**Product brief: six-axis industrial robot arm, floor-mounted**

**Who and why**
- Integrators build cells that load machines and move heavy parts. They need one arm that serves several machines.
- We sell through them. They install and repair the arm on site, far from our works.

**Targets**
- Payload 30 kg; reach 2,700 mm to the wrist centre.
- Load moments at the wrist: 101.4 N m on axes 4 and 5, 58.8 N m on axis 6.
- Speeds, axis 1 to 6: 172, 134, 186, 255, 330 and 407 deg/s.
- Base turns ±180°, with no blind sector.
- Repeatability ±0.1 mm.
- With the hand straight, the front 300 mm of the arm passes a 250 × 150 mm opening.

**Fits**
- Floor: four M16 anchors on a 480 mm square, two 12 mm dowels.
- Tools: ISO 9409-1-50-7-M6.
- Separate control cabinet with 400 V servo drives.

**Limits**
- Mass 600 kg at most, lifted by sling.
- Base within 800 × 650 mm of floor, before the cabinet's plugs are fitted.
- IP54, in halls with oil mist and dust.

**Safety and service**
- ISO 10218-1 applies. The arm holds its pose when power fails, and axes 1 to 3 stop mechanically if control is lost.
- Axis positions survive with the cabinet off.
- An integrator can change any motor and restore that axis's zero on site.

**Business**
- 300 a year.
- Middle price: cost matters, but downtime costs the user more.

---

**What 30 kg does at 2.7 m**

The worst pose is the arm stretched level. The wrist centre is then 2.50 m from the shoulder axis, J2, so the payload alone asks 30 × 9.81 × 2.50 + 101.4 = 837 N m there. With the arm's own weight I estimate about 2,800 N m, to be confirmed by weighing. At the elbow, J3, the payload asks 30 × 9.81 × 1.30 + 101.4 = 484 N m. J1 lifts nothing on a level floor; its torque goes into acceleration.

The links follow from the reach: 200 mm out to the shoulder, 1,200 mm of upper arm, then 180 mm up and 1,290 mm along to the wrist. Stretched, that is 200 + 1,200 + √(180² + 1,290²) = 2,702 mm.

**Holding the arm without a balancer**

A spring or gas balancer would allow a smaller J2 motor. It adds two loaded pivots and stored energy that an integrator must make safe before opening the joint. A 22 N m motor on a 161:1 cycloidal reducer gives 22 × 161 × 0.85 = 3,011 N m, within the reducer's 3,136, so I leave the balancer out. The price is heat: holding the stretched arm takes up to 93% of the drive's rating. That margin rests on my estimate: if the weighed arm asks more, J2 needs a balancer or a larger drive.

**Six drives**

Worked the same way, from motor torque, ratio and efficiency:

- J1: 9.6 × 144 × 0.85 = 1,175 N m; reducer rated 1,960.
- J3: 9.6 × 121 × 0.85 = 987 N m; reducer rated 1,225. The payload leaves 503 N m for the weight of forearm and wrist.
- J4: 2.4 × 100 × 0.8 = 192 N m against 101.4.
- J5: 1.9 × 100 × 0.73 = 139 N m against about 104 with the hand's weight.
- J6: 1.3 × 80 × 0.75 = 78 N m against 58.8.

J1 to J4 use cycloidal reducers, whose own bearings also carry the links. J5 and J6 use strain-wave units, which are short enough for the wrist. Each motor has a spring-applied brake and an absolute encoder.

**Cables through J1 and J4, outside J2 and J3**

J1 and J4 twist the harness, so their reducers are hollow and their motors stand beside the axis, driving through a 4:1 spur stage. A steel tube separates cables from grease: 63 mm bore at J1, 25 mm at J4. At J1, 850 mm of cable lies free, so 180° becomes 180 / 0.85 = 212° a metre, on cable rated for 360.

J2 and J3 have solid reducers with the motor on the axis, which saves the spur stage. One conduit passes both joints in open loops. It can be seen and reached, but it can snag: its sweep over both joints' travel has still to be checked. The leads for J3 to J6 run unbroken from the base, which avoids plugs on the way to the motors; a damaged wrist lead therefore means drawing a long cable.

**Iron to the elbow, aluminium beyond**

The upper arm is a hollow box 202 mm wide with 7.5 mm walls. At its root, J2's peak torque of 7,528 N m on a section modulus of about 300 cm³ gives some 25 MPa, so stiffness decides. In aluminium, equal stiffness needs walls of 7.5 × 170 / 70 = 18 mm and saves under a tenth of the mass. Ductile iron wins for base, turntable, upper arm and elbow housing.

For the forearm the sum turns round. Its 6.5 mm aluminium wall would be 2.7 mm in iron, too thin to sand-cast reliably. Forearm, fork, side covers and tilting body are A356.

**A wrist that carries its own motors**

Motors at the elbow would need two concentric shafts down the forearm, and bevel gears. Motors in the wrist weigh 2.2 + 1.7 = 3.9 kg and cost J3 only 3.9 × 9.81 × 1.30 = 50 N m. I put them in the wrist.

The J6 motor lies in the tilting body, across the J5 axis. The J5 motor lies in the fork 157.5 mm behind that axis and drives a 9 mm toothed belt. At 1.45 times rated torque the belt pulls 2.76 / 0.0215 = 128 N.

The 150 mm opening limits the J5 reducer. Its 107 mm flange fills a 108 mm pocket in a fork 128 mm high. This size bears a mean of 140 N m and a peak of 204, but its nominal rating is 87, below our 104. That is the wrist's main risk. Its life must be worked out for a real duty cycle; if too short, the brief must allow a taller opening.

**Stopping a base that turns all the way round**

A fixed stop would cost its own width: a 44 mm tab and an 18 mm dog at about 195 mm radius take (44 + 18) / 195 rad, or 18°. So the dog swings 18° to either side in a slot of the base. It is left unhardened, to bend in a runaway before the castings break, and is then replaced. J2 meets polyurethane pads, and J3 a polyurethane bush on a post. Whether the three stops can absorb the arm's energy at full speed must be calculated before release.

**Torque by friction, position by pilot**

Each reducer output is centred by its pilot and clocked by one diamond pin; screws carry the torque. At J2, 18 M12 screws at 54 kN hold 18 × 54 × 0.15 × 98 = 14,300 N m, nearly twice the drive's peak. Screws in the aluminium joints at J4, J5 and the neck bear on hardened washers.

**Making 300 a year**

Sand casting suits this volume: patterns are cheap beside dies, and cores give closed hollow sections. It asks for draft, rounded corners and openings through which cores are held and cleared. The upper arm has three such openings, shut by pressed rubber covers. Most surfaces stay as cast; seats, pilots, slots and holes are machined.

Gears are hobbed from 16MnCr5, case-hardened, then ground on their flanks and in their bores or on their journals. Tubes and flanges are turned; plates and gaskets are laser-cut. The junction box is injection-moulded, the tool hardest to justify at this volume. Motors, reducers, bearings, seals, belt, connectors and stop pads are bought.

**Assembly and service**

The turntable receives its reducer and centre gear before it goes onto the base. Shoulder motor, upper arm and elbow follow. The wrist is built on a bench and bolted to the forearm from outside, with screws reached through scallops in its neck. The harness goes in before the covers close.

Every joint has a 4 mm reamed hole on each side, and a gauge on two pins restores its zero. Three lithium cells behind a lid in the base keep the encoders counting. Each has its own diode, so that one can be changed while the others supply. The model has their board, but no cells, holders or diodes yet. Before a motor comes off, the link that it holds must be propped, because the brake leaves with it. At J2 and J3 a makeshift prop could let the arm fall on the fitter, so each needs a lock. J3 has an M16 screw, which works with the joint at its zero. The screw is kept in the elbow housing, on a 22 mm sleeve that holds it clear of the upper arm. Without the sleeve it reaches 16 mm into a hole there. J2's lock must be added before release: where turntable and upper arm can take it has still to be worked out, and the model doesn't have it.

The most that J3's drive may hold puts 987 / 0.142 = 6,950 N on its lock screw. Even if only the tip bears, 22 mm out, the thread's core sees 6,950 × 22 / 244 = 627 MPa, and class 12.9 yields at 1,080. If the motor is dead, a hoist must carry the forearm to the joint's zero while the brake is released. The sleeve must go back before the drive runs, because J3's peak torque could bend the screw.

**Against the brief**

- Reach: met, 2,702 mm against 2,700.
- Payload: to be tested; J2 and J3 depend on the weighed arm.
- Wrist moments: drives exceed all three; J5 reducer life to be tested.
- Speeds: to be tested. The ratios ask 3,600 rpm of the J2 motor and up to 5,500 of the J5 motor. Lifting the stretched arm at full J2 speed takes 2,800 × 2.34 / 0.85 = 7.7 kW from a 5.5 kW motor, so only in short strokes.
- Base travel: ±180° met by geometry, with under 1° to spare before the stop.
- Repeatability: to be tested.
- Opening: met, 216 × 133 mm over the front 300 mm, against 250 × 150.
- Floor and tool interfaces: met, with four 18 mm holes on a 480 mm square and two 12 mm dowel holes; seven M6 on a 50 mm circle and a 63 mm spigot.
- Cabinet: all six motors are 400 V types, as asked; the cabinet itself is still to be designed.
- Mass: met, 520 kg of 600 allowed. The foot has threads for four M12 lifting eyes. If only two legs carry, each eye takes 260 kg, and DIN 580 allows 240 on a slant, so larger eyes are needed; lifting by sling is to be tested.
- Floor space: met, about 705 × 562 mm with the connectors, within 800 × 650.
- IP54: to be tested. Most joints have lip seals, gaskets or sealant; the outputs of the J5 and J6 reducers rely on what their supplier builds in.
- ISO 10218-1, holding and stops: brakes and stops are provided; to be tested. J2's brake must hold 2,800 / 161 = 17.4 N m, which its maker has to confirm.
- Positions with the cabinet off: open until the cells are chosen; cell life to be tested.
- Motor change on site: not yet met at J2, which lacks its lock; to be tested at the other joints. Tool access to the J1 and J2 motor screws is unproven and must be tried in the model.
- Cost: not costed; quotes are needed.

design.py (build123d, millimetres) builds the pieces and their assembly, and ends with product, the parts list, where each made piece names the folder of its shop programs. Its other words: bodies: what moves as one, the first standing still; joins: how the copies of a body hold; joints: a tree, each at 0 in the pose drawn; stops: copies that meet at the end of a range; couples: gears, screws, belts and cables; followers: pushed along until they touch; cables: drawn only; order: each copy with the way it comes from, and how far; show: about six seconds of the product at work; stands: false if it is held, hung or bolted down; mounted: what a wall, door or bench holds; pushed: stays until it is moved on; yearly: how many are made in a year; spec: the ratings, loads, sizes and flows of such a product; drives: what moves each axis; tools: tool points with their payload. Part 1 of 4:

FILE: design.py
"""Six-axis industrial robot arm, 30 kg payload, 2700 mm reach. The arm reaches toward -x; the upper arm lies on the +y side."""

import math
from dataclasses import dataclass
from functools import cache
from types import SimpleNamespace as Sizes

from build123d import *


# ---------------------------------------------------------------- axes
SHOULDER_OUT, SHOULDER_UP = 200, 530
UPPER_ARM, ELBOW_UP, FOREARM, HAND = 1200, 180, 1290, 132
POSE = {"J1": 0, "J2": -29, "J3": 2.5, "J4": 0, "J5": 26.5, "J6": 0}
RANGE = {"J1": (-180, 180), "J2": (-90, 135), "J3": (-185, 80), "J4": (-200, 200), "J5": (-130, 130), "J6": (-360, 360)}
SPEED = {"J1": 172, "J2": 134, "J3": 186, "J4": 255, "J5": 330, "J6": 407}

# A link's frame has x along the link and z across it, along the axis of J2, J3 or J5.
WORLD = Location()
SHOULDER = Plane((-SHOULDER_OUT, 0, SHOULDER_UP), x_dir=(0, 0, 1), z_dir=(0, 1, 0))
ARM = SHOULDER.location * Rot(0, 0, -POSE["J2"])
ELBOW = ARM * Pos(UPPER_ARM, 0, 0) * Rot(0, 0, -90 - POSE["J3"])
FORE = ELBOW * Pos(0, ELBOW_UP, 0)
WRIST = FORE * Pos(FOREARM, 0, 0)
TILT = WRIST * Rot(0, 0, -POSE["J5"])
ALONG = Plane.YZ

# ---------------------------------------------------------------- shop standards
PLAY, WIDE_PLAY, SLIP, LEAD, DRAFT = 0.04, 0.14, 0.02, 1, 1.5  # of a pilot, of one in a milled bore, of a bearing in its H7 seat
PITCH = {3: 0.5, 4: 0.7, 5: 0.8, 6: 1, 8: 1.25, 10: 1.5, 12: 1.75, 16: 2}
CORE = {3: 2.5, 4: 3.3, 5: 4.2, 6: 5, 8: 6.8, 10: 8.5, 12: 10.2, 16: 14}
CLEARANCE = {3: 3.4, 4: 4.5, 5: 5.5, 6: 6.6, 8: 9, 10: 11, 12: 13.5, 16: 17.5}
SPOT_FACE = {4: 8, 5: 10, 6: 11, 8: 15, 10: 18, 12: 20, 16: 26}
CAP_HEAD = {3: (5.5, 2.5), 4: (7, 3), 5: (8.5, 4), 6: (10, 5), 8: (13, 6), 10: (16, 8), 12: (18, 10), 16: (24, 14)}  # ISO 4762: across, key
SUNK_HEAD = 2.24  # ISO 10642: across, in thread diameters
NUT = {4: (7, 3.2), 5: (8, 4.7)}  # ISO 4032: flats, height
SEAL_WASHER = {10: (10.7, 16, 1.5), 12: (12.7, 18, 1.5)}  # bonded
WASHER = {5: (5.3, 10, 1), 6: (6.4, 12, 1.6), 8: (8.4, 16, 1.6)}  # ISO 7089, 300 HV
KEY = {12: (4, 4, 1.8), 14: (5, 5, 2.3), 22: (6, 6, 2.8), 35: (10, 8, 3.3)}  # DIN 6885: width, height, depth in the hub
GREASE_PLUG = Sizes(d=10, pitch=1, length=8, boss=23)  # DIN 906
DRAIN_PLUG = Sizes(d=12, pitch=1.5, length=10)  # DIN 906
ZERO_PIN = Sizes(d=4, depth=10)
DIAMOND = Sizes(land={4: 1, 6: 1, 8: 1.5, 10: 1.5}, flank=30, tight=0.02)  # a diamond pin: its two lands by its diameter, the angle of its flats, its shank over size (p6, in an H7 hole)
DRILL_POINT, JIG_POINT = 140, 118
SHEET, PLATE = 1.9, 6.35
FOAM, GASKET = 3, 2  # a gasket as cut, and as its screws squeeze it
GROOVE = {2: (2.65, 1.55), 3: (4, 2.35)}  # width and depth for an O-ring's cord


def polar(radius, angle):
    return radius * math.cos(math.radians(angle)), radius * math.sin(math.radians(angle))


def circle_of(count, diameter, first=0):
    return [polar(diameter / 2, first + 360 * k / count) for k in range(count)]


def corners_of(u, v, at=(0, 0)):
    return [(at[0] + a * u, at[1] + b * v) for a, b in ((1, 1), (-1, 1), (-1, -1), (1, -1))]


def moved(plane, *steps):
    """The plane after shifts and turns in its own axes."""
    place = plane.location
    for step in steps:
        place = place * step
    return Plane(place)


@dataclass(frozen=True)
class Holes:
    """Like holes. face: where they start, z out of the metal; back: they run toward +z instead; sink: a spot face of that diameter, cleared so high; cone: a countersink; fine: a fine pitch; run: the drill goes on so far; point: its angle."""
    face: Plane
    spots: list
    d: float
    depth: float
    kind: str = "drill"
    through: bool = True
    sink: tuple = (0, 0)
    back: bool = False
    cone: float = 0
    fine: float = 0
    run: float = 0
    point: float = DRILL_POINT

    @property
    def places(self):
        return [self.face.location * Pos(u, v, 0) * Rot(180 * self.back, 0, 0) for u, v in self.spots]

    @property
    def drill_d(self):
        return {"drill": self.d, "tap": self.d - self.fine if self.fine else CORE.get(self.d), "ream": self.d - (0.2 if self.d < 13 else 0.5)}[self.kind]

    @property
    def drill_depth(self):
        return self.run or self.depth + (0 if self.through or self.kind == "drill" else 2 * PITCH[self.d] if self.kind == "tap" else 0.6)


def clear(face, spots, screw, depth, sink=0, back=False):
    return Holes(face, spots, CLEARANCE[screw], depth, sink=(SPOT_FACE[screw], sink) if sink else (0, 0), back=back)


def tapped(face, spots, screw, depth, through=False, back=False):
    return Holes(face, spots, screw, depth, "tap", through, back=back)


def reamed(face, spots, d, depth, through=False, back=False):
    return Holes(face, spots, d, depth, "ream", through, back=back)


# ---------------------------------------------------------------- servo motors: flange at z = 0, shaft toward +z, sockets on +x
# sockets: (behind the flange, diameter, reach from the axis, length of the angled barrel)
MOTOR_1 = Sizes(name="AC servo motor 130 frame 400 V 3 kW 9.6 N m, 24 V brake, absolute encoder", frame=130, pilot=110, pilot_h=5, circle=145, screw=8, flange=14,
                shaft=22, shaft_l=55, end_screw=8, body=224, cap=84, cap_l=40, sockets=[(198, 28, 116, 0), (248, 26, 104, 0)], torque=9.6, grams=13500)
MOTOR_2 = Sizes(name="AC servo motor 180 frame 400 V 5.5 kW 22 N m, 24 V brake, absolute encoder", frame=180, pilot=114.3, pilot_h=4, circle=200, screw=12, flange=20,
                shaft=35, shaft_l=70, end_screw=8, body=268, cap=108, cap_l=50, sockets=[(214, 46, 142, 0), (284, 18, 64, 0)], torque=22, grams=27000)
MOTOR_3 = Sizes(name="AC servo motor 130 frame 400 V 2.5 kW 9.6 N m, 24 V brake, absolute encoder", frame=130, pilot=110, pilot_h=5, circle=145, screw=8, flange=14,
                shaft=22, shaft_l=55, end_screw=6, body=176, cap=104, cap_l=34, sockets=[(154, 18, 88, 32), (196, 16, 72, 36)], torque=9.6, grams=9800)
MOTOR_4 = Sizes(name="AC servo motor 80 frame 400 V 750 W 2.4 N m, 24 V brake, absolute encoder", frame=80, pilot=70, pilot_h=3, circle=90, screw=5, flange=8,
                shaft=14, shaft_l=25, end_screw=5, body=134, cap=78, cap_l=24, sockets=[(108, 16, 50, 0), (146, 14, 49, 0)], torque=2.4, grams=3300)
MOTOR_5 = Sizes(name="AC servo motor 60 frame 400 V 600 W 1.9 N m, 24 V brake, absolute encoder", frame=60, pilot=50, pilot_h=3, circle=70, screw=4, flange=7,
                shaft=14, shaft_l=25, end_screw=0, body=132, cap=58, cap_l=22, sockets=[(70, 14, 37, 0), (90, 12, 37, 0)], torque=1.9, grams=2200)
MOTOR_6 = Sizes(name="AC servo motor 60 frame 400 V 400 W 1.3 N m, 24 V brake, absolute encoder", frame=60, pilot=50, pilot_h=3, circle=70, screw=4, flange=7,
                shaft=14, shaft_l=25, end_screw=5, body=108, cap=58, cap_l=22, sockets=[(60, 14, 37, 0), (80, 12, 37, 0)], torque=1.3, grams=1700)

# ---------------------------------------------------------------- two-stage cycloidal reducers: input side at z = 0, output face at z = length
# case: z of pilot, flange, flange end, case end; bolts: screws a sector, their step in degrees; gears: z of the crank gears
# ring: bore of the O-ring in the output face, between the grease and the screws where the joint is hollow, else round both
REDUCER_1 = Sizes(name="hollow cycloidal reducer, size 200C, 1960 N m", length=109, case_d=344, pilot=296, case=(0, 8, 96, 96), circle=320, screw=12, screws=16, seat=70,
                  output=256, bore=86, ring=170, bolt=16, bolt_r=100, bolts=(3, 24), dowel=10, dowel_r=70, module=2, sun=54, planet=42, pins=45, gears=(-17, -3), journal=24, bearing=(80, 100, 10), grams=55600)
REDUCER_2 = Sizes(name="cycloidal reducer, size 320E, 3136 N m", length=120, case_d=325, pilot=274, case=(30, 48, 78, 104), circle=300, screw=12, screws=16, seat=78,
                  output=238, bore=54, ring=222, bolt=12, bolt_r=98, bolts=(6, 13), dowel=10, dowel_r=72, module=1.25, sun=18, planet=72, pins=40, gears=(94, 109), journal=26, bearing=None, grams=44300)
REDUCER_3 = Sizes(name="cycloidal reducer, size 125N, 1225 N m", length=90, case_d=221, pilot=182, case=(34, 50, 70, 82), circle=202, screw=10, screws=16, seat=70,
                  output=160, bore=40, ring=144, bolt=10, bolt_r=65, bolts=(5, 17), dowel=8, dowel_r=46, module=1, sun=18, planet=54, pins=40, gears=(69, 80), journal=16, bearing=None, grams=13900)
REDUCER_4 = Sizes(name="hollow cycloidal reducer, size 42C, 412 N m", length=78, case_d=226, pilot=184, case=(15, 33, 70, 70), circle=204, screw=8, screws=8, seat=58,
                  output=150, bore=44, ring=70, bolt=8, bolt_r=58, bolts=(3, 24), dowel=6, dowel_r=44, module=1.25, sun=45, planet=27, pins=40, gears=(-13, -3), journal=14, bearing=(40, 52, 7), grams=11500)
THROW = 1  # of the crankshafts
BACKLASH = 0.02  # off the teeth of each gear, 0.04 a mesh; the flanks are ground to it after hardening, which is no step here
OFFSET_BACKLASH = 0.08

# Centre gears, cable tubes and lip seals of the hollow joints, in their reducer's frame
CENTRE_1 = Sizes(teeth=96, pinion=24, face=(-56, -36), top=-66, bore=74, neck=86, collar=94, shrink=0.09, tube=70, tube_bore=63, seal=(70, 90, 10), seal_at=-88, pilot=80, flange=116, circle=100, screw=6, end=-90, deck=23)
CENTRE_4 = Sizes(teeth=96, pinion=24, face=(-40, -28), top=-42, bore=34, neck=44, collar=50, shrink=0.07, tube=32, tube_bore=25, seal=(32, 44, 7), seal_at=-57, pilot=42, flange=66, circle=55, screw=4, end=-65, deck=19)
TUBE_FLANGE, END_FLOAT = 6, 0.5  # a centre gear floats so far between its housing and the reducer

# Gears on the motor shafts, in their motor's frame: the hub's start, diameter and end, the neck, the teeth
PINION_1 = Sizes(motor=MOTOR_1, module=2, teeth=24, start=20, hub=40, hub_to=50, neck=40, face=(50, 74), backlash=OFFSET_BACKLASH)
PINION_2 = Sizes(motor=MOTOR_2, module=1.25, teeth=18, start=17, hub=50, hub_to=80, neck=19, face=(122, 140), backlash=BACKLASH)
PINION_3 = Sizes(motor=MOTOR_3, module=1, teeth=18, start=20, hub=36, hub_to=63, neck=15, face=(118, 132), backlash=BACKLASH)
PINION_4 = Sizes(motor=MOTOR_4, module=1.25, teeth=24, start=4, hub=26, hub_to=16, neck=26, face=(16, 31), backlash=OFFSET_BACKLASH)
RELIEF, NECK_ROUND = 4, 2.5

# ---------------------------------------------------------------- strain-wave units of the wrist
# J5 is the largest size that goes into the cheek of the fork; it bears a mean torque of 140 N m and a peak of 204. J6 bears 113 and 178.
WAVE_5 = Sizes(name="high-torque strain wave reducer, size 25, 100:1, with input shaft and cross-roller bearing", output=68, face=46, body=86, body_from=51, flange=107, flange_at=(72, 82), nose=87,
               circle=96, screw=5, bolt=6, bolt_circle=48, shaft=12, shaft_to=100, ratio=100, grams=1500)
WAVE_6 = Sizes(name="high-torque strain wave reducer, size 25, 80:1, short unit of 34 with cross-roller bearing", output=84, face=118, nose=76, nose_from=84, pilot=90, pilot_from=94, flange=112, flange_at=(98, 114),
               circle=100, screw=5, bolt=4, bolt_circle=74, bearing=(35, 44, 98.5, 107.5), access=12, hub=(7, 29), ratio=80, grams=1400)

# ---------------------------------------------------------------- base
FOOT, FOOT_R, FOOT_TOP, PAD, PAD_H = 556, 50, 35, 120, 5
ANCHOR_PITCH, ANCHOR_D = 480, 18  # for four M16 anchor screws
LIFTING_EYES = (185, 250)  # four M12 eyes of DIN 580 stand round the centre of mass, for a four-leg sling
FOOT_RIB = Sizes(along=(215, 312), half=13, height=7)
DOME = [(244, 33), (210, 107), (165, 152)]
DOME_ROOM = [(228, 35), (207, 88), (176, 122)]
DECK_TOP, DECK_UNDER = DOME[2][1], DOME_ROOM[2][1]
WELL_R, COVER_R, COVER_SEAT = 206, 229, 9
DUCT_ROOF = DECK_TOP - 15
BOX = Sizes(front=222, half=130, top=200, back_top=368, back_foot=396, duct_half=118, duct_top=184, wall=10, window=(196, 116), window_up=104)
BATTERY_BOX = Sizes(half=108, out=276, top=143, window=(176, 62), window_up=88, lid=(206, 92))
DOME_LUG = Sizes(half=17, out=202, foot=105, top=151, zero=180, drain=265)  # one has the zero mark of J1, the other its grease outlet
DRAIN = Sizes(height=137, pocket=(30, 81), width=18, depth=12)
# The stop of J1 is a dog that swings in a slot. Its polyurethane bush takes a slow overrun. It is not hardened: in a runaway it bends before the tab or a casting breaks, and is replaced.
DOG = Sizes(pivot=326, length=150, root=26, nose=9, corner=3, thick=24.6, bush=(16, 25, 21), lip=(21, 3.5), give=2, shoulder=25, seat=205, boss=((264, 76), (354, 48)), boss_top=234, swing=18)
DOG_TAPER = math.degrees(math.asin(DOG.root / math.hypot(DOG.length, DOG.nose)) - math.atan(DOG.nose / DOG.length))
BASE_CLAMP = Sizes(at=(140, -40), size=(24, 84, 70), pitch=68, screw=6)
CONNECTORS = {"Power connector": (-32, 120, 44), "Signal connector": (34, 73, 44)}  # place across the plate, length, width: EN 175301-801 sizes 24B and 10B

# ---------------------------------------------------------------- turntable
RING_R, RING_FACE, DISC_R, DISC_MID, TABLE_TOP, GEAR_ROOF, HUB_TOP = 188, 248, 246, 306, 338, 320, 352
DISC = [(0, RING_FACE), (RING_R - 1, RING_FACE), (RING_R, 288, 6), (DISC_R - 1, 293, 6), (DISC_R, DISC_MID), (DISC_R - 1, 319, 6), (228, 321, 8), (208, TABLE_TOP, 12), (62, TABLE_TOP, 6), (58, HUB_TOP, 4), (0, HUB_TOP)]
RIM_FLATS = Sizes(at=DISC_R - 3, width=80, angles=(0, 90))  # where the runner is milled off, and a foot for the angle plate
MOTOR_1_ANGLE, MOTOR_1_FACE = -57, 364
MOTOR_PAD = Sizes(side=132, boss=42, blend=8)  # under the motors of J1 and J3, with a boss at each screw
DRUM = Sizes(mouth_r=175, band_r=184, band=(85, 195), bore_r=161, floor=72, wall=84, pad=62, lip=-6, slant=18)
PEDESTAL = Sizes(back=-58, top=430, flare=320, near=-80, far=188, pocket=(-165, -38, 160))
TAB = Sizes(inner=175, outer=213.1, half=22.225, corner=2, foot=163, let_in=20, lug=42, screw=12, pitch=21, well=(19, 25))  # flat bar 1 1/2 x 1 3/4 in, let into a slot of the turntable
J2_STOP = Sizes(face=73, thick=(50, 26), radius=(125, 227), middle=154, pad=(38, 52, 26), back=5, pad_r=206, pitch=26)  # the pad gives 15 before the arm's lug meets its screws
GLAND = Sizes(side=90, corner=14, thick=6, spigot=4, pitch=70, screw=4)
POST = Sizes(at=(218, -44), size=(30, 44), top=362)
HOLDER = Sizes(base=(26, 84, 10), height=32, ring=54, bore=35, pitch=68)
CONDUIT = 34  # NW29
TABLE_HOLDER = moved(Plane.XY, Rot(0, 0, 42), Pos(150, 0, 368))

# ---------------------------------------------------------------- upper arm
BEAM = Sizes(hub=172, half=101, head=111, blend=230, inner=208, parting=220, wall=7.5, edge=22, room=(160, 1098))
BEAM_BACK = [(-190, 246), (-30, 292, 400), (150, 374, 160), (1060, 324, 700), (1330, 266)]
ROOT_BOSS = Sizes(r=164, face=199, pocket=143, floor=232, relief=120)
HEAD_BOSS = Sizes(r=110, face=163, pocket=86, floor=188, relief=70)
RELIEF_DEPTH = 6
OVAL = Sizes(at=654, length=118, width=64, rim=5, proud=2, wall=2.5, squeeze=1, bead=1)
CORE_WINDOWS, WINDOW_PAD = ((340, 370), (930, 338)), 12  # along, height of the pad; each is shut by an oval cover
ARM_HOLDERS = ((205, 378), (634, 356), (1062, 334))  # along, height of the pad
ARM_LUG = Sizes(radius=(189, 226), half=40, end=134, backing=22)
ELBOW_LUG = Sizes(angle=26, radius=(100, 166), half=21, end=166)
# A screw locks J3 at its zero while the motor is off. The sleeve under its head keeps it out of the upper arm until then
LOCK = Sizes(screw=16, length=55, sleeve=(17, 25, 22), grip=33, radius=142, boss=(100, 163, -21, 21, 10))
GATE_PAD = Sizes(at=600, size=(64, 20), proud=1.5)  # where the runner is milled off
CLAMP_BOSSES = Sizes(spots=[(405, 72), (437, 72)], d=24, face=198)

# ---------------------------------------------------------------- elbow housing
BARREL_3 = Sizes(r=122, near=55, far=160, floor=64, pad=25)
GREASE_ROOM_3 = Sizes(r=111, roof=97, corner=6)  # the gear case widens behind the screws of the J3 reducer
BARREL_4 = Sizes(r=114, back=120, front=208, floor=133, pad=118, boss=26, boss_end=113, side=121, side_to=162)
WEB = [(60, -20), (120, -20), (130, 22, 80), (204, 92, 14), (204, 200), (BARREL_4.back, 200), (BARREL_4.back, 134, 10), (0, 118)]
WEB_POCKET = [(134, 112, 8), (152, 72, 8), (190, 106, 8), (190, 184, 8), (134, 184, 8)]
SADDLE = Sizes(along=(120, 156), half=46, foot=95, middle=(138, 146), lean=45)  # holds the conduit aslant, so that it clears the upper arm
WEB_CORE = Sizes(plan=[(66, 150), (66, 102, 6), (98, 70, 20), (116, 36, 5), (162, 80, 4), (110, 86, 6), (110, 150)], span=(70, 126))
GUSSET = [(-18, 58), (86, -24), (120, -24), (120, 58)]
HAUNCH = [(82, 70), (104, -8, 10), (138, -8), (138, 70)]
BUMPER = Sizes(radius=144, angle=37.5, d=52, length=30, post=28, sunk=6, head=(32, 4), screw=12, seat=18)  # the bush gives 10 before a lug meets the post's head
JUNCTION = Sizes(back=54, half=37, across=(-30, 72), wall=3, corner=9, draft=0.5, post=8, foot=4, collar=(47, 14), inlet=41, entry=85)
HARNESS_CLAMP = Sizes(front=100, half=24, height=(40, 56), pitch=38, screw=4)
BRACKET = Sizes(thick=PLATE, holder=(182, 186), screws=[(134, 172), (146, 144)])

# ---------------------------------------------------------------- forearm
OUTPUT_FLANGE = Sizes(d=226, back=250, front=272, spigot=150, spigot_h=5, circle=198, screw=8, seat=306, sunk=2.5)
J4_OUTLET = Sizes(at=262, recess=(33, 2), radius=29, d=6)
TUBE = [(365, 80), (500, 74), (722, 68), (862, 67)]
TUBE_WALL, COLLAR_TO, TUBE_ROOT, BULGE_R, BULGE_FROM, TUBE_END = 6.5, 305, 85, 76, 900, 965
COLLAR_BLOCK = Sizes(along=(276, 320), half=20, top=136)
TUBE_BOSSES = Sizes(spots=[(496, 82), (717, 84), (867, -83), (867, 76)], pitch=28, d=17)
WRIST_JOINT = Sizes(spigot=84, spigot_h=6, circle=134, angles=(17, 51), screw=6, flange=22, grip=16, dowel_r=52, bore=72, land=22)
NECK_POCKET = Sizes(width=20, length=64, below=7, corner=4)

# ---------------------------------------------------------------- wrist
FORK = Sizes(r=64, tail=-157.5, half=90, gap=61, pocket=54, floor=72, far_floor=-79, shelf=60, well_front=-122, lip=90, scoop=59.5, neck=58, boss=(-164, 32, 69))
THROAT = [(80, -FORK.gap), (-68, -FORK.gap, 16), (-100, -34, 16), (-100, 34, 16), (-68, FORK.gap, 16), (80, FORK.gap)]
SIDE_COVER = Sizes(height=18, wall=4, edge=13, room=52, screw_r=59.5, flange=3)
BODY = Sizes(r=48, tail=-68, barrel=54, half=58, flange=56, flange_from=66, face=84, bore=84, bored_to=61, flat=32, skirt=90, opening=62, seat=39)
MOTOR_RING = Sizes(d=114, spigot_to=70, hole=30)
TRUNNION = Sizes(bearing=(80, 100, 10), room=1, seal=(80, 95, 5), bore=44, shoulder=86, outer=-82, circle=71, screw=4)
BEARING_FLOOR = FORK.far_floor + TRUNNION.bearing[2] + TRUNNION.room
SEAL_FLOOR = BEARING_FLOOR + TRUNNION.seal[2]
TOOL = Sizes(d=88, back=116, face=126, spigot=63, recess=31.5, circle=50, screw=6, dowel=6)  # ISO 9409-1-50-7-M6
BELT = Sizes(pitch=5, width=9, at=90, thick=2.2, line=0.57, groove=3.175, depth=2.2, teeth=(27, 27))  # HTD 450-5M-9
MOTOR_PLATE = Sizes(thick=6.35, half=36, side=49, screws=[(18, 41), (-6, 41), (-6, -41), (18, -41)], slot=5)
TENSIONER = Sizes(at=-99, size=(9.525, 34, 9.525), pitch=22, axis=4.6)  # square bar 3/8 in

# ---------------------------------------------------------------- where reducers and motors sit, each in the frame of the link that holds it
SEAT_1 = Plane((0, 0, RING_FACE + REDUCER_1.case[1]), x_dir=(1, 0, 0), z_dir=(0, 0, -1))
REDUCER_2_AT, REDUCER_3_AT = 92, 76
SEAT_2 = SHOULDER.offset(REDUCER_2_AT)
SEAT_3 = Plane.XY.offset(REDUCER_3_AT)
SEAT_4 = moved(ALONG, Pos(ELBOW_UP, 0, BARREL_4.front - REDUCER_4.case[1]))
BARREL_4_AXIS = moved(ALONG, Pos(ELBOW_UP, 0, 0))
ROOT_SEAT = Plane.XY.offset(REDUCER_2_AT)
HEAD_SEAT = moved(Plane.XY, Pos(UPPER_ARM, 0, REDUCER_3_AT))
OUTPUT_SEATS = ((ROOT_SEAT, REDUCER_2, ROOT_BOSS), (HEAD_SEAT, REDUCER_3, HEAD_BOSS))
FORE_SEAT = ALONG.offset(BARREL_4.front - REDUCER_4.case[1])
OFFSET_1 = REDUCER_1.module * (CENTRE_1.teeth + CENTRE_1.pinion) / 2
OFFSET_4 = REDUCER_4.module * (CENTRE_4.teeth + CENTRE_4.pinion) / 2
MOUNT_1 = moved(SEAT_1, Rot(0, 0, -MOTOR_1_ANGLE), Pos(OFFSET_1, 0, SEAT_1.origin.Z - MOTOR_1_FACE))
MOUNT_2 = moved(SHOULDER, Pos(0, 0, DRUM.pad), Rot(0, 0, 180))
MOUNT_3 = Plane.XY.offset(BARREL_3.pad)
MOUNT_4 = moved(ALONG, Pos(ELBOW_UP, -OFFSET_4, BARREL_4.pad), Rot(0, 0, 90))
MOUNT_5 = moved(Plane.XY, Pos(FORK.tail, 0, FORK.floor), Rot(0, 0, 180))
MOUNT_6 = moved(ALONG, Pos(0, 0, MOTOR_RING.spigot_to), Rot(0, 0, -90))


# ---------------------------------------------------------------- hole patterns
def case_spots(r):
    return circle_of(r.screws, r.circle, 180 / r.screws)


def output_spots(r):
    count, step = r.bolts
    return [polar(r.bolt_r, 60 + 120 * sector + step * (k - (count - 1) / 2)) for sector in range(3) for k in range(count)]


def case_taps(seat, r):
    return tapped(seat.offset(r.case[1]), case_spots(r), r.screw, 2 * r.screw)


def output_holes(seat, r, grip, sink=0):
    return clear(seat.offset(r.length + grip), output_spots(r), r.bolt, grip, sink)


def output_dowel(seat, r):
    return reamed(seat.offset(r.length), [polar(r.dowel_r, 180)], r.dowel, 1.25 * r.dowel, back=True)


def motor_taps(mount, m, depth):
    return tapped(mount, circle_of(4, m.circle, 45), m.screw, depth, back=True)


def grease_port(face, depth):
    """A way into a gear case, tapped for a DIN 906 taper plug."""
    return Holes(face, [(0, 0)], GREASE_PLUG.d, depth, "tap", fine=GREASE_PLUG.pitch)


def grease_outlet(face, plug, run):
    """A long way to the output side of a hollow reducer, tapped at its mouth."""
    return Holes(face, [(0, 0)], plug.d, plug.length + 4, "tap", False, fine=plug.pitch, run=run, point=JIG_POINT)


def outward(axis, angle, radius, height):
    """A face that looks away from the plane's z."""
    return moved(axis, Rot(0, 0, angle), Pos(radius, 0, height), Rot(0, 90, 0))


def zero_hole(axis, angle, radius, height):
    return Holes(outward(axis, angle, radius, height), [(0, 0)], ZERO_PIN.d, ZERO_PIN.depth, "ream", False, point=JIG_POINT)


BOX_LEAN = math.degrees(math.atan((BOX.back_foot - BOX.back_top) / (BOX.top - PAD_H)))
BOX_FACE = moved(Plane((BOX.back_foot, 0, PAD_H), x_dir=(0, 1, 0), z_dir=(1, 0, 0)), Rot(-BOX_LEAN, 0, 0), Pos(0, BOX.window_up - PAD_H, 0))
LID_FACE = Plane((0, BATTERY_BOX.out, BATTERY_BOX.window_up), x_dir=(-1, 0, 0), z_dir=(0, 1, 0))
PLATE_SIZE = (BOX.window[0] + 40, BOX.window[1] + 40)
PLATE_SPOTS = [(u * (BOX.window[0] / 2 + 10), v * (BOX.window[1] / 2 + 10)) for u in (-1, 0, 1) for v in (-1, 1)]
LID_SPOTS = [(u * (BATTERY_BOX.window[0] / 2 + 6), v * (BATTERY_BOX.window[1] / 2 + 7)) for u in (-1, 0, 1) for v in (-1, 1)]
COVER_SPOTS = circle_of(8, WELL_R + COVER_R, 22.5)
EARTH_SPOT = (-80, -38)
BOARD = Sizes(size=(104, 56), thick=1.6, spots=corners_of(47, 23), stand=8, plug=(-43, 0), rows=(-17.6, 0, 17.6), cells=-13, pegs=[(2.75, 6), (49.25, -6)])
BASE_HOLES = {
    "anchor": Holes(Plane.XY.offset(FOOT_TOP - 1), corners_of(ANCHOR_PITCH / 2, ANCHOR_PITCH / 2), ANCHOR_D, FOOT_TOP - 1, sink=(32, 2)),
    "floor dowel": reamed(Plane.XY.offset(FOOT_TOP), [(-252, 130), (130, -252)], 12, FOOT_TOP - PAD_H, True),
    "output": output_holes(SEAT_1, REDUCER_1, CENTRE_1.deck, 3),
    "dowel": output_dowel(SEAT_1, REDUCER_1),
    "tube": tapped(SEAT_1.offset(REDUCER_1.length + CENTRE_1.deck), circle_of(4, CENTRE_1.circle, 45), CENTRE_1.screw, 12),
    "cover": tapped(Plane.XY.offset(COVER_SEAT), COVER_SPOTS, 5, 11, back=True),
    "plate": tapped(BOX_FACE, PLATE_SPOTS, 6, BOX.wall + 2, True),
    "lid": tapped(LID_FACE, LID_SPOTS, 4, BOX.wall + 2, True),
    "earth": Holes(Plane.XY.offset(DECK_UNDER + 1), [polar(140, 20)], 6, 12, "tap", False, (18, 2), back=True),
    "site earth": Holes(Plane.XY.offset(FOOT_TOP - 1.5), [(250, 172)], 6, 12, "tap", False, (18, 3)),
    "lifting eye": Holes(Plane.XY.offset(FOOT_TOP - 2), corners_of(*LIFTING_EYES), 12, 23, "tap", False, (32, 3)),
    "clamp": tapped(Plane.XY.offset(DECK_UNDER), [(BASE_CLAMP.at[0], BASE_CLAMP.at[1] + side * BASE_CLAMP.pitch / 2) for side in (-1, 1)], BASE_CLAMP.screw, 13, back=True),
    "drain": grease_outlet(outward(Plane.XY, DOME_LUG.drain, DOME_LUG.out - 2, DRAIN.height), DRAIN_PLUG, DOME_LUG.out - 1 - DRAIN.pocket[1]),
    "dog": tapped(Plane.XY.offset(DOG.seat), [(DOG.pivot, 0)], 12, 18, True),
}

STOP_FRAMES = [moved(SHOULDER, Rot(0, 0, -end), Pos(J2_STOP.pad_r, -way * J2_STOP.face, J2_STOP.middle), Rot(-way * 90, 0, 0)) for end, way in zip(RANGE["J2"], (-1, 1))]
STOP_SPOTS = [(0, -J2_STOP.pitch / 2), (0, J2_STOP.pitch / 2)]
HOLDER_SPOTS = [(0, -HOLDER.pitch / 2), (0, HOLDER.pitch / 2)]
TAB_SPOTS = [(-(TAB.inner + TAB.outer) / 2, side * TAB.pitch / 2) for side in (-1, 1)]
POST_FRAME = moved(Plane.XY, Rot(0, 0, POST.at[1]), Pos(POST.at[0], 0, POST.top))
SLANTED_PORT = moved(Plane.XY, Rot(0, 0, -77), Pos(114, 0, BARREL_3.near - 5), Rot(0, 135, 0))
GREASE_PORTS = {
    "turntable": [grease_port(moved(Plane.XY, Pos(*polar(r, a), TABLE_TOP)), TABLE_TOP - GEAR_ROOF) for r, a in ((125, -4), (100, 65))]
    + [grease_port(moved(SHOULDER, Pos(u, v, DRUM.floor), Rot(180, 0, 0)), DRUM.wall - DRUM.floor) for u, v in ((-118, 20), (30, 116))],
    "upper arm": [grease_port(moved(Plane.XY, Pos(seat.origin.X, 0, boss.floor)), boss.floor - seat.origin.Z - r.length - RELIEF_DEPTH) for seat, r, boss in OUTPUT_SEATS],
    "elbow": [grease_port(SLANTED_PORT, 28), grease_port(moved(Plane.XY, Pos(-81.5, 0, BARREL_3.near), Rot(180, 0, 0)), 17)]
    + [grease_port(outward(BARREL_4_AXIS, a, BARREL_4.r, 172), 21) for a in (-135, 0)],
    "forearm": [grease_outlet(outward(ALONG, 0, OUTPUT_FLANGE.d / 2, J4_OUTLET.at), GREASE_PLUG, OUTPUT_FLANGE.d / 2 - J4_OUTLET.radius + J4_OUTLET.d / 2)],
}
# Each joint has a reamed hole on either side. At its zero the two lie in one plane with its axis, and a gauge on two pins sets it
ZERO_HOLES = {
    "base": [zero_hole(Plane.XY, DOME_LUG.zero, DOME_LUG.out - 1, DOME_LUG.top - 11)],
    "turntable": [zero_hole(Plane.XY, DOME_LUG.zero, TAB.outer + 3, RING_FACE + TAB.let_in + 10), zero_hole(SHOULDER, -90, DRUM.band_r, DRUM.band[1] - 12)],
    "upper arm": [zero_hole(Plane.XY, -90, BEAM.hub, BEAM.parting + 4), zero_hole(moved(Plane.XY, Pos(UPPER_ARM, 0, 0)), 90, HEAD_BOSS.r, HEAD_BOSS.face + 12)],
    "elbow": [zero_hole(Plane.XY, 180, BARREL_3.r - 1, 118), zero_hole(BARREL_4_AXIS, 45, BARREL_4.r, BARREL_4.front - 10)],
    "output flange": [zero_hole(ALONG, 45, OUTPUT_FLANGE.d / 2, OUTPUT_FLANGE.front - 10)],
    "fork": [zero_hole(Plane.XY, 90, FORK.r, (FORK.gap + FORK.floor) / 2)],
    "tilting body": [zero_hole(Plane.XY, 90, BODY.barrel, WAVE_5.face - 6)],
    "motor ring": [zero_hole(ALONG, 90, MOTOR_RING.d / 2, BODY.face + 6)],
    "tool flange": [zero_hole(ALONG, 90, TOOL.d / 2, TOOL.face - 4)],
}
TURNTABLE_HOLES = {
    "J1 case": case_taps(SEAT_1, REDUCER_1),
    "J2 case": case_taps(SEAT_2, REDUCER_2),
    "J1 motor": motor_taps(MOUNT_1, MOTOR_1, 16),
    "J2 motor": motor_taps(MOUNT_2, MOTOR_2, 18),
    "tab": tapped(Plane.XY.offset(RING_FACE + TAB.let_in), TAB_SPOTS, TAB.screw, 23, back=True),
    "gland": tapped(Plane.XY.offset(HUB_TOP), circle_of(4, GLAND.pitch * math.sqrt(2), MOTOR_1_ANGLE + 45), GLAND.screw, 8),
    "holder": tapped(TABLE_HOLDER, HOLDER_SPOTS, 6, 12),
    "rear stop": tapped(STOP_FRAMES[0], STOP_SPOTS, 6, 14),
    "front stop": tapped(STOP_FRAMES[1], STOP_SPOTS, 6, 14),
    "post": tapped(moved(POST_FRAME, Pos(POST.size[0] / 2 + 0.5, 0, 0), Rot(0, 90, 0)), [(11, 0), (31, 0)], 8, 14),
}

ARM_HOLDER_FRAMES = [moved(Plane.XY, Pos(x, 0, z)) for x, z in ARM_HOLDERS]
OVALS = [moved(Plane.XY, Pos(OVAL.at, 0, BEAM.inner)), *(moved(Plane.XY, Pos(x, 0, z), Rot(180, 0, 0)) for x, z in CORE_WINDOWS)]  # z into the beam
UPPER_ARM_HOLES = {
    "J2 output": output_holes(ROOT_SEAT, REDUCER_2, ROOT_BOSS.floor - 2 - REDUCER_2_AT - REDUCER_2.length, 4),
    "J3 output": output_holes(HEAD_SEAT, REDUCER_3, HEAD_BOSS.floor - 2 - REDUCER_3_AT - REDUCER_3.length, 4),
    "J2 dowel": output_dowel(ROOT_SEAT, REDUCER_2),
    "J3 dowel": output_dowel(HEAD_SEAT, REDUCER_3),
    **{f"holder {k}": tapped(frame, HOLDER_SPOTS, 6, 10) for k, frame in enumerate(ARM_HOLDER_FRAMES, 1)},
    "clamp": tapped(Plane.XY.offset(CLAMP_BOSSES.face), CLAMP_BOSSES.spots, 8, 12, back=True),
    "J3 lock": Holes(moved(Plane.XY, Pos(UPPER_ARM, 0, ELBOW_LUG.end)), [polar(LOCK.radius, 180 - ELBOW_LUG.angle)], CLEARANCE[LOCK.screw], 18, through=False, back=True),
}

JUNCTION_SPOTS = [(ELBOW_UP + u * (JUNCTION.half - JUNCTION.post), v) for u in (-1, 1) for v in (JUNCTION.across[0] + JUNCTION.post, JUNCTION.across[1] - JUNCTION.post)]
SADDLE_FACE = moved(Plane.XY, Pos(SADDLE.middle[0], ELBOW_UP, SADDLE.middle[1]), Rot(0, -SADDLE.lean, 0))
ELBOW_HOLES = {
    "J3 case": case_taps(SEAT_3, REDUCER_3),
    "J4 case": case_taps(SEAT_4, REDUCER_4),
    "J3 motor": motor_taps(MOUNT_3, MOTOR_3, 16),
    "J4 motor": motor_taps(MOUNT_4, MOTOR_4, 10),
    "bumper": tapped(Plane.XY.offset(BARREL_3.far - BUMPER.sunk), [polar(BUMPER.radius, BUMPER.angle)], BUMPER.screw, 19),
    "holder": tapped(SADDLE_FACE, HOLDER_SPOTS, 6, 10),
    "junction": tapped(ALONG.offset(BARREL_4.back), JUNCTION_SPOTS, 4, 8.5, back=True),
    "bracket": tapped(Plane.XY.offset(-BARREL_4.side), BRACKET.screws, 6, 12, back=True),
    "J3 lock": Holes(Plane.XY.offset(BARREL_3.far - LOCK.grip), [polar(LOCK.radius, 270 - ELBOW_LUG.angle)], LOCK.screw, LOCK.grip, "tap", sink=(SPOT_FACE[LOCK.screw], BARREL_3.far - LOCK.grip - BARREL_3.near), back=True),
}

COLLAR_SPOTS, COLLAR_DOWEL = [polar(OUTPUT_FLANGE.circle / 2, side + 40 * k) for side in (30, 210) for k in range(4)], [polar(OUTPUT_FLANGE.circle / 2, 180)]
NECK_SPOTS = [polar(WRIST_JOINT.circle / 2, middle + side * angle) for middle in (90, 270) for side in (-1, 1) for angle in WRIST_JOINT.angles]
NECK_DOWEL = [polar(WRIST_JOINT.dowel_r, 180)]
J4_RECESS = FORE_SEAT.origin.X + REDUCER_4.length + J4_OUTLET.recess[1]
OUTPUT_FLANGE_HOLES = {
    "output": output_holes(FORE_SEAT, REDUCER_4, CENTRE_4.deck),
    "dowel": output_dowel(FORE_SEAT, REDUCER_4),
    "tube": tapped(ALONG.offset(OUTPUT_FLANGE.front), circle_of(4, CENTRE_4.circle, 45), CENTRE_4.screw, 9),
    "collar": tapped(ALONG.offset(OUTPUT_FLANGE.front), COLLAR_SPOTS, OUTPUT_FLANGE.screw, OUTPUT_FLANGE.front - OUTPUT_FLANGE.back, True),
    "collar dowel": reamed(ALONG.offset(OUTPUT_FLANGE.front), COLLAR_DOWEL, 6, 8),
    "grease way": Holes(ALONG.offset(J4_RECESS), [(J4_OUTLET.radius, 0)], J4_OUTLET.d, J4_OUTLET.at - J4_RECESS, through=False, back=True),
}
FOREARM_HOLES = {
    "collar": Holes(ALONG.offset(OUTPUT_FLANGE.seat), COLLAR_SPOTS, CLEARANCE[OUTPUT_FLANGE.screw], OUTPUT_FLANGE.seat - OUTPUT_FLANGE.front, cone=SUNK_HEAD * OUTPUT_FLANGE.screw + 2 * OUTPUT_FLANGE.sunk),
    "collar dowel": reamed(ALONG.offset(OUTPUT_FLANGE.front), COLLAR_DOWEL, 6, 10, back=True),
    "wrist": tapped(ALONG.offset(TUBE_END), NECK_SPOTS, WRIST_JOINT.screw, 15),
    "wrist dowel": reamed(ALONG.offset(TUBE_END), NECK_DOWEL, 6, 8),
    **{f"boss {k + 1}": tapped(Plane((x, top, 0), x_dir=(0, 0, 1), z_dir=(0, top, 0)), [(-TUBE_BOSSES.pitch / 2, 0), (TUBE_BOSSES.pitch / 2, 0)], 6, 10) for k, (x, top) in enumerate(TUBE_BOSSES.spots)},
}

NECK_END = TUBE_END - FOREARM
SIDE_SPOTS = [polar(SIDE_COVER.screw_r, a) for a in (-90, -30, 30, 90)]
SIDE_SPOTS += [(FORK.tail - u, v) for u, v in SIDE_SPOTS] + [(FORK.tail / 2, side * SIDE_COVER.screw_r) for side in (-1, 1)]
MOTOR_PLATE_SPOTS = [(FORK.tail + u, v) for u, v in MOTOR_PLATE.screws]
TENSIONER_SPOTS = [(TENSIONER.at, side * TENSIONER.pitch / 2) for side in (-1, 1)]
WAVE_5_SPOTS, WAVE_5_BOLTS, WAVE_5_DOWEL = circle_of(10, WAVE_5.circle, 18), circle_of(8, WAVE_5.bolt_circle, 22.5), [(12, 0)]
WAVE_6_SPOTS, WAVE_6_BOLTS, WAVE_6_DOWEL = circle_of(8, WAVE_6.circle, 22.5), circle_of(8, WAVE_6.bolt_circle, 22.5), [(WAVE_6.bolt_circle / 2, 0)]
TRUNNION_SPOTS = circle_of(6, TRUNNION.circle)
FORK_HOLES = {
    "neck": clear(ALONG.offset(NECK_END + WRIST_JOINT.grip), NECK_SPOTS, WRIST_JOINT.screw, WRIST_JOINT.grip),
    "neck dowel": reamed(ALONG.offset(NECK_END), NECK_DOWEL, 6, 10, back=True),
    "reducer": tapped(Plane.XY.offset(FORK.floor), WAVE_5_SPOTS, WAVE_5.screw, FORK.floor - FORK.gap, True),
    "motor plate": tapped(Plane.XY.offset(FORK.floor), MOTOR_PLATE_SPOTS, 5, FORK.floor - FORK.shelf, True),
    "tensioner": tapped(Plane.XY.offset(FORK.floor), TENSIONER_SPOTS, 4, 8),
    "belt cover": tapped(Plane.XY.offset(FORK.half), SIDE_SPOTS, 4, 8),
    "cable cover": tapped(Plane.XY.offset(-FORK.half), SIDE_SPOTS, 4, 8, back=True),
    "boss": tapped(Plane((FORK.boss[0], -FORK.boss[2], 0), x_dir=(1, 0, 0), z_dir=(0, -1, 0)), [(0, 0)], 8, 8),
}
SIDE_COVER_HOLES = {"screws": Holes(Plane.XY.offset(SIDE_COVER.flange), SIDE_SPOTS, CLEARANCE[4], SIDE_COVER.flange, sink=(10, SIDE_COVER.height))}
BODY_HOLES = {
    "J5 output": Holes(Plane.XY.offset(BODY.seat), WAVE_5_BOLTS, CLEARANCE[WAVE_5.bolt], WAVE_5.face - BODY.seat, sink=(WASHER[WAVE_5.bolt][1] + 1, 12), back=True),
    "J5 dowel": reamed(Plane.XY.offset(WAVE_5.face), WAVE_5_DOWEL, 4, WAVE_5.face - BODY.flat, True),
    "trunnion": tapped(Plane.XY.offset(-BODY.half), TRUNNION_SPOTS, TRUNNION.screw, 9, back=True),
    "J6 case": tapped(ALONG.offset(BODY.face), WAVE_6_SPOTS, WAVE_6.screw, 12),
}
TRUNNION_HOLES = {"screws": clear(Plane.XY.offset(TRUNNION.outer), TRUNNION_SPOTS, TRUNNION.screw, -BODY.half - TRUNNION.outer, back=True)}
MOTOR_RING_HOLES = {
    "case": clear(ALONG.offset(WAVE_6.flange_at[0]), WAVE_6_SPOTS, WAVE_6.screw, WAVE_6.flange_at[0] - BODY.face),
    "motor": motor_taps(MOUNT_6, MOTOR_6, 9),
}
TOOL_HOLES = {
    "screws": clear(ALONG.offset(TOOL.face - 4.5), WAVE_6_BOLTS, WAVE_6.bolt, TOOL.face - 4.5 - WAVE_6.face, 5),
    "output dowel": reamed(ALONG.offset(WAVE_6.face), WAVE_6_DOWEL, 4, TOOL.face - WAVE_6.face, True, back=True),
    "tool": tapped(ALONG.offset(HAND), circle_of(8, TOOL.circle)[1:], TOOL.screw, HAND - WAVE_6.face, True),
    "tool dowel": reamed(ALONG.offset(HAND), circle_of(1, TOOL.circle), TOOL.dowel, HAND - WAVE_6.face, True),
}
TAB_HOLES = {"screws": Holes(Plane.XY.offset(TAB.foot + TAB.well[1]), TAB_SPOTS, CLEARANCE[TAB.screw], RING_FACE + TAB.let_in - TAB.foot - TAB.well[1], sink=TAB.well, back=True)}
TENSIONER_HOLES = {
    "screws": clear(Plane.XY.offset(FORK.floor + TENSIONER.size[2]), TENSIONER_SPOTS, 4, TENSIONER.size[2]),
    "bolt": tapped(ALONG.offset(TENSIONER.at + TENSIONER.size[0] / 2), [(0, FORK.floor + TENSIONER.axis)], 4, TENSIONER.size[0], True),
}


def tube_holes(r, c):
    return clear(Plane.XY.offset(r.length + c.deck + TUBE_FLANGE), circle_of(4, c.circle, 45), c.screw, TUBE_FLANGE)


# ---------------------------------------------------------------- features
ADD, CUT, KEEP = Mode.ADD, Mode.SUBTRACT, Mode.INTERSECT


def outline(corners):
    """A sketch through (u, v) or (u, v, corner radius)."""
    with BuildSketch() as sketch:
        Polygon(*[c[:2] for c in corners], align=None)
        for u, v, *radius in corners:
            if radius:
                fillet(sketch.vertices().sort_by_distance((u, v, 0))[0], radius[0])
    return sketch.sketch


def oblong(u0, u1, v0, v1, radius=0):
    return outline([(u, v, radius) if radius else (u, v) for u, v in ((u0, v0), (u1, v0), (u1, v1), (u0, v1))])


def panel(width, height, radius=0, at=(0, 0)):
    return oblong(at[0] - width / 2, at[0] + width / 2, at[1] - height / 2, at[1] + height / 2, radius)


def discs(diameter, spots=((0, 0),), bore=0):
    with BuildSketch() as sketch:
        with Locations(*spots):
            Circle(diameter / 2)
            if bore:
                Circle(bore / 2, mode=CUT)
    return sketch.sketch


def slots(length, width, spots):
    with BuildSketch() as sketch:
        with Locations(*spots):
            SlotOverall(length, width)
    return sketch.sketch


def hexagon(flats):
    with BuildSketch() as sketch:
        RegularPolygon(flats / 2, 6, major_radius=False)
    return sketch.sketch


def octagon(side, cut, radius):
    a, b = side / 2, side / 2 - cut
    return outline([(u, v, radius) for u, v in ((a, -b), (a, b), (b, a), (-b, a), (-a, b), (-a, -b), (-b, -a), (b, -a))])


def prism(sketch, start, end, plane=Plane.XY, mode=ADD, draft=0):
    """Extrudes the sketch between two heights over the plane, narrowing toward the end by the draft."""
    if end < start:
        sketch, plane, start, end = sketch.mirror(Plane.XZ), moved(plane, Rot(180, 0, 0)), -start, -end
    faces = [plane.offset(start) * (f if f.normal_at().Z > 0 else -f) for f in sketch.faces()]
    extrude(faces, end - start, taper=draft, mode=mode)


def turned(profile, plane=Plane.XY, mode=ADD):
    """Revolves a half section of (radius, height) about the plane's z."""
    sketch = outline(profile) if isinstance(profile, list) else profile
    revolve(moved(plane, Rot(90, 0, 0)) * sketch, Axis(plane.origin, plane.z_dir), mode=mode)


def stepped(*steps):
    """The half section of a bore from (diameter, mouth, floor) steps, each with a lead-in at its mouth."""
    points = [(0, steps[0][1])]
    for d, mouth, floor in steps:
        points += [(d / 2 + LEAD, mouth), (d / 2, mouth + math.copysign(LEAD, floor - mouth)), (d / 2, floor)]
    return points + [(0, steps[-1][2])]


@cache
def hole_shape(d, depth, drill_d, drill_depth, through, sink, cone, angle):
    mouth = [(0, sink[1]), (sink[0] / 2, sink[1]), (sink[0] / 2, 0)] if sink[0] else [(0, 0)] + [(cone / 2, 0)] * bool(cone)
    mouth.append((d / 2, min((d - cone) / 2, 0)))
    point = drill_d / 2 / math.tan(math.radians(angle / 2))
    floor = [(0, -depth)] if through else [(drill_d / 2, -depth), (drill_d / 2, -drill_depth)] * (drill_depth > depth) + [(0, -drill_depth - point)]
    with BuildPart() as shape:
        turned(mouth + [(d / 2, -depth)] + floor)
    return shape.part


def drill(*patterns):
    for h in patterns:
        with Locations(*h.places):
            add(hole_shape(h.d, h.depth if h.kind == "tap" else h.drill_depth, h.drill_d if h.kind == "tap" else h.d, h.drill_depth, h.through, h.sink, h.cone, h.point), mode=CUT)


def round_edges(part, plane, height, radius):
    """Rounds the edges that lie at this height over the plane."""
    fillet([e for e in part.edges() if all(abs(plane.to_local_coords(e @ t).Z - height) < 0.01 for t in (0, 0.5, 1))], radius)


def lug(sketch, start, end, plane=Plane.XY, edge=3, draft=DRAFT):
    """Adds a cast boss: drafted toward its end, where its edge is rounded."""
    with BuildPart() as boss:
        prism(sketch, start, end, plane, draft=draft)
        round_edges(boss, plane, end, edge)
    add(boss.part)


def blend(part, radius, *places):
    """Fillets the runs of sharp inside corners that pass nearest to these places."""
    sides, run = {}, []
    for face in part.faces():
        for edge in face.edges():
            sides.setdefault(edge, []).append(face)

    def inside_corner(edge):
        a, b = (face.normal_at(edge @ 0.5) for face in sides[edge])
        return a.dot(b) < 0.97 and part.part.is_inside(edge @ 0.5 + (a - b).normalized() * 0.15)

    ends = {edge: (edge @ 0, edge @ 1) for edge, faces in sides.items() if len(faces) == 2 and edge.length > 0.01}
    found = [next(filter(inside_corner, sorted(ends, key=lambda edge: edge.distance_to(Vector(place))))) for place in places]
    while found:
        run += found
        found = [edge for edge in ends if edge not in run and any((p - q).length < 0.001 for other in found for p in ends[edge] for q in ends[other]) and inside_corner(edge)]
    fillet(run, radius)

@cache
def gear_outline(module, teeth, backlash=BACKLASH):
    """Involute teeth of 20 degrees, the first on +x."""
    pitch = module * teeth / 2
    base, root, tip = pitch * math.cos(math.radians(20)), pitch - 1.25 * module, pitch + module
    involute = lambda r: math.degrees(math.sqrt(max(r * r / base ** 2 - 1, 0)) - math.acos(min(base / r, 1)))
    half = lambda r: 90 / teeth - math.degrees(backlash / 2 / pitch) + involute(pitch) - involute(r)
    foot, step, edges = max(base, pitch - module), 360 / teeth, []
    flank, flare = (foot, (foot + tip) / 2, tip), half(foot) + math.degrees(0.15 * module / root)
    for a in (k * step for k in range(teeth)):
        edges += [Edge.make_line(polar(root, a - flare), polar(foot, a - half(foot))),
                  Edge.make_three_point_arc(*[polar(r, a - half(r)) for r in flank]),
                  Edge.make_three_point_arc(polar(tip, a - half(tip)), polar(tip, a), polar(tip, a + half(tip))),
                  Edge.make_three_point_arc(*[polar(r, a + half(r)) for r in reversed(flank)]),
                  Edge.make_line(polar(foot, a + half(foot)), polar(root, a + flare)),
                  Edge.make_three_point_arc(polar(root, a + flare), polar(root, a + step / 2), polar(root, a + step - flare))]
    return Face(Wire(edges))


def cut_teeth(module, teeth, start, end, backlash=BACKLASH):
    prism(discs(module * (teeth + 4)).cut(gear_outline(module, teeth, backlash)), start, end, mode=CUT)


def keyway(shaft):
    return oblong(0, shaft / 2 + KEY[shaft][2], -KEY[shaft][0] / 2, KEY[shaft][0] / 2)


def dome(arc, foot):
    with BuildSketch() as sketch:
        with BuildLine():
            ThreePointArc(*arc)
            Polyline(arc[2], (0, arc[2][1]), (0, foot), (arc[0][0], foot), arc[0])
        make_face()
    return sketch.sketch


def box_plan(back, inset):
    front, half = BOX.front + inset, BOX.half - inset
    return outline([(front, -half + 14, 6), (front + 46, -half, 20), (back - inset, -half, 8), (back - inset, half, 8), (front + 46, half, 20), (front, half - 14, 6)])


def pad_outline(u, v):
    far, near = FOOT / 2, FOOT / 2 - PAD
    return outline([(u * near, v * near, 20), (u * far, v * near), (u * far, v * far, FOOT_R), (u * near, v * far)])


@cache
def base_body():
    with BuildPart() as box:
        loft([Plane.XY.offset(PAD_H) * box_plan(BOX.back_foot, 0), Plane.XY.offset(BOX.top) * box_plan(BOX.back_top + 4, 4)], ruled=True)
        round_edges(box, Plane.XY, BOX.top, 5)
        lug(oblong(60, BOX.front + 30, -BOX.duct_half, BOX.duct_half, 10), PAD_H + 10, BOX.duct_top, edge=5)
        turned([(0, DECK_TOP - 3), (TAB.outer + 4, DECK_TOP - 3, 8), (TAB.outer + 18, BOX.top + 5), (0, BOX.top + 5)], mode=CUT)
    with BuildPart() as body:
        lug(panel(FOOT, FOOT, FOOT_R), PAD_H, FOOT_TOP, edge=4)
        for u, v in corners_of(1, 1):
            prism(pad_outline(u, v), PAD_H, 0)
        turned(dome(DOME, PAD_H + 10))
        add(box.part)
        lug(oblong(-BATTERY_BOX.half, BATTERY_BOX.half, 100, BATTERY_BOX.out + 4, 6), PAD_H + 10, BATTERY_BOX.top, edge=4, draft=1)
        prism(oblong(-BATTERY_BOX.half - 5, BATTERY_BOX.half + 5, BATTERY_BOX.out, FOOT), PAD_H, BATTERY_BOX.top + 1, mode=CUT)
        for angle in (DOME_LUG.zero, DOME_LUG.drain):
            lug(oblong(150, DOME_LUG.out, -DOME_LUG.half, DOME_LUG.half, 5), DOME_LUG.foot, DOME_LUG.top, moved(Plane.XY, Rot(0, 0, angle)), draft=4)
        lug(outline([(u, -v, 12) for u, v in DOG.boss] + [(u, v, 12) for u, v in reversed(DOG.boss)]), BOX.top - 5, DOG.boss_top, edge=5, draft=5)
        blend(body, 8, (-DOME[0][0], 0, FOOT_TOP))
        blend(body, 4, (DOG.boss[1][0], 0, BOX.top), *((*polar(DOME_LUG.out, angle), DECK_UNDER) for angle in (DOME_LUG.zero, DOME_LUG.drain)))
        for angle in range(45, 360, 90):
            lug(oblong(*FOOT_RIB.along, -FOOT_RIB.half, FOOT_RIB.half, 10), FOOT_TOP - 2, FOOT_TOP + FOOT_RIB.height, moved(Plane.XY, Rot(0, 0, angle)), edge=4, draft=15)
    return body.part


@cache
def base_room():  # the hollow under the deck, with the ways to the connector plate and the battery lid
    with BuildPart() as room:
        turned(dome(DOME_ROOM, FOOT_TOP - 6))
        prism(discs(2 * WELL_R), PAD_H, FOOT_TOP)
        prism(discs(CENTRE_1.pilot - 8), DECK_UNDER, DECK_TOP)
        prism(oblong(-BOX.duct_half + 14, BOX.duct_half - 14, PAD_H + 21, DUCT_ROOF, 10), 165, BOX.front + 30, ALONG)
        with BuildPart(mode=Mode.PRIVATE) as box:
            loft([Plane.XY.offset(PAD_H + 12) * box_plan(BOX.back_foot - 2, BOX.wall), Plane.XY.offset(BOX.top - 12) * box_plan(BOX.back_top + 5, BOX.wall + 3)], ruled=True)
            fillet(box.edges().filter_by(Plane.XY), 4)
        add(box.part)
        prism(panel(*BOX.window, 12), -BOX.wall - 6, 0, BOX_FACE)
        prism(panel(2 * BATTERY_BOX.half - 22, 88, 5), -BOX.wall - 120, -BOX.wall, LID_FACE)
        prism(panel(*BATTERY_BOX.window, 6), -BOX.wall - 2, 0, LID_FACE)
    return room.part


def dog_slot():
    """The fan in which the stop dog swings; at each end of the swing its flank lies flat on a wall. When its bush has given, its root bears on the neck and spares the pin."""
    lean, reach, neck = math.radians(DOG.swing - DOG_TAPER), DOG.pivot - DOG.boss[0][0] + 14, DOG.root + DOG.give
    half = (DOG.root + 0.05) / math.cos(lean)
    wall = [(DOG.pivot - reach, half + reach * math.tan(lean)), (DOG.pivot - (neck - half) / math.tan(lean), neck), (DOG.pivot + 44, neck)]
    return outline([(u, -v) for u, v in wall] + wall[::-1])


def drain_pocket():
    """Leads the old grease from the bore of the J1 reducer to its outlet, inside the O-ring of the output face."""
    return slots(DRAIN.pocket[1] - DRAIN.pocket[0], DRAIN.width, [(sum(DRAIN.pocket) / 2, 0)]).rotate(Axis.Z, DOME_LUG.drain)


def make_base():
    output = SEAT_1.origin.Z - REDUCER_1.length
    with BuildPart() as base:
        add(base_body())
        add(base_room(), mode=CUT)
        turned(stepped((REDUCER_1.output, DECK_TOP, output), (CENTRE_1.pilot, output, DECK_UNDER)), mode=CUT)
        turned(stepped((CENTRE_1.flange + 4, DECK_UNDER, output - CENTRE_1.deck), (CENTRE_1.pilot, output - CENTRE_1.deck, output - 5)), mode=CUT)
        prism(discs(2 * COVER_R), 0, COVER_SEAT, mode=CUT)
        prism(dog_slot(), DOG.seat, DOG.boss_top, mode=CUT)
        prism(drain_pocket(), output - DRAIN.depth, output, mode=CUT)
        drill(*BASE_HOLES.values(), *ZERO_HOLES["base"])
    return base.part


MOUTH = moved(SHOULDER, Pos(0, 0, DRUM.lip), Rot(0, -DRUM.slant, 0))


def motor_pad(motor, inset=0):
    with BuildSketch() as pad:
        RectangleRounded(MOTOR_PAD.side - 2 * inset, MOTOR_PAD.side - 2 * inset, MOTOR_PAD.blend)
        with Locations(*circle_of(4, motor.circle, 45)):
            Circle(MOTOR_PAD.boss / 2 - inset)
        fillet([v for v in pad.vertices() if abs(max(abs(v.X), abs(v.Y)) - MOTOR_PAD.side / 2 + inset) < 0.01], MOTOR_PAD.blend + inset)
    return pad.sketch


def tab_lug():
    return oblong(-TAB.outer - 3, -RING_R + 20, -TAB.lug, TAB.lug, 5)


def tab_slot():
    return oblong(-TAB.outer - 16, -TAB.inner + 4.5, -TAB.half - 0.05, TAB.half + 0.05, 4.5)


@cache
def turntable_body():
    with BuildPart() as pedestal:
        turned([(0, DISC_MID + 6), (DISC_R - 8, DISC_MID + 6), (PEDESTAL.flare, PEDESTAL.top), (0, PEDESTAL.top)])
        prism(oblong(-400, PEDESTAL.back, PEDESTAL.near - 20, PEDESTAL.far, 8), DISC_MID, PEDESTAL.top, mode=KEEP)
        prism(oblong(PEDESTAL.pocket[0], 0, *PEDESTAL.pocket[1:], 14), TABLE_TOP - 4, PEDESTAL.top, mode=CUT)
    with BuildPart() as drum:
        near, far = DRUM.band
        turned([(0, -80), (DRUM.mouth_r, -80), (DRUM.mouth_r, near - 14, 20), (DRUM.band_r, near, 20), (DRUM.band_r, far, 8), (0, far)], SHOULDER)
        add(pedestal.part)
        prism(panel(700, 700), -200, 0, MOUTH, CUT)
        turned([(0, -90), (DRUM.bore_r, -90), (DRUM.bore_r, DRUM.floor, 8), (0, DRUM.floor)], SHOULDER, CUT)
        fillet([e for e in drum.faces().filter_by(MOUTH).sort_by(SortBy.AREA)[-1].inner_wires().edges()], 4)
        lug(panel(MOTOR_2.frame + 8, MOTOR_2.frame + 8, 16), DRUM.floor + 2, DRUM.pad, SHOULDER, edge=2)
    with BuildPart() as stops:
        prism(discs(2 * DRUM.band_r), J2_STOP.middle - 32, J2_STOP.middle + 32, SHOULDER)
        for frame in STOP_FRAMES:
            inner, outer = (r - J2_STOP.pad_r for r in J2_STOP.radius)
            with BuildPart(mode=Mode.PRIVATE) as block:
                prism(outline([(inner, 0), (inner, -J2_STOP.thick[0]), (outer, -J2_STOP.thick[1]), (outer, 0)]), -J2_STOP.pad[1] / 2 - 2, J2_STOP.pad[1] / 2 + 2, moved(frame, Rot(90, 0, 0)))
                fillet(block.edges(), 3)
            add(block.part)
        blend(stops, 3, *(frame.from_local_coords((-20, 0, 0)) for frame in STOP_FRAMES))
    with BuildPart() as body:
        turned(DISC)
        add(drum.part)
        lug(motor_pad(MOTOR_1), MOTOR_1_FACE - DISC_MID - 10, 0, MOUNT_1, edge=2)
        lug(tab_lug(), DISC_MID, RING_FACE, edge=1)
        lug(panel(POST.size[0] + 3, POST.size[1], 5), DISC_MID - POST.top, 0, POST_FRAME)
        lug(panel(HOLDER.base[0] + 8, HOLDER.base[1] + 8, 8), -36, 0, TABLE_HOLDER, edge=2)
        blend(body, 8, (-SHOULDER_OUT, PEDESTAL.far, SHOULDER_UP - DRUM.band_r))
        blend(body, 4, SHOULDER.from_local_coords((MOTOR_2.frame / 2, 0, DRUM.floor)), (*tuple(TABLE_HOLDER.origin)[:2], TABLE_TOP))
        blend(body, 3, (*polar(OFFSET_1 - MOTOR_PAD.side / 2, MOTOR_1_ANGLE + 20), TABLE_TOP))
        blend(body, 2, (-DISC_R, 0, DISC_MID + 14))
        add(stops.part)
    return body.part
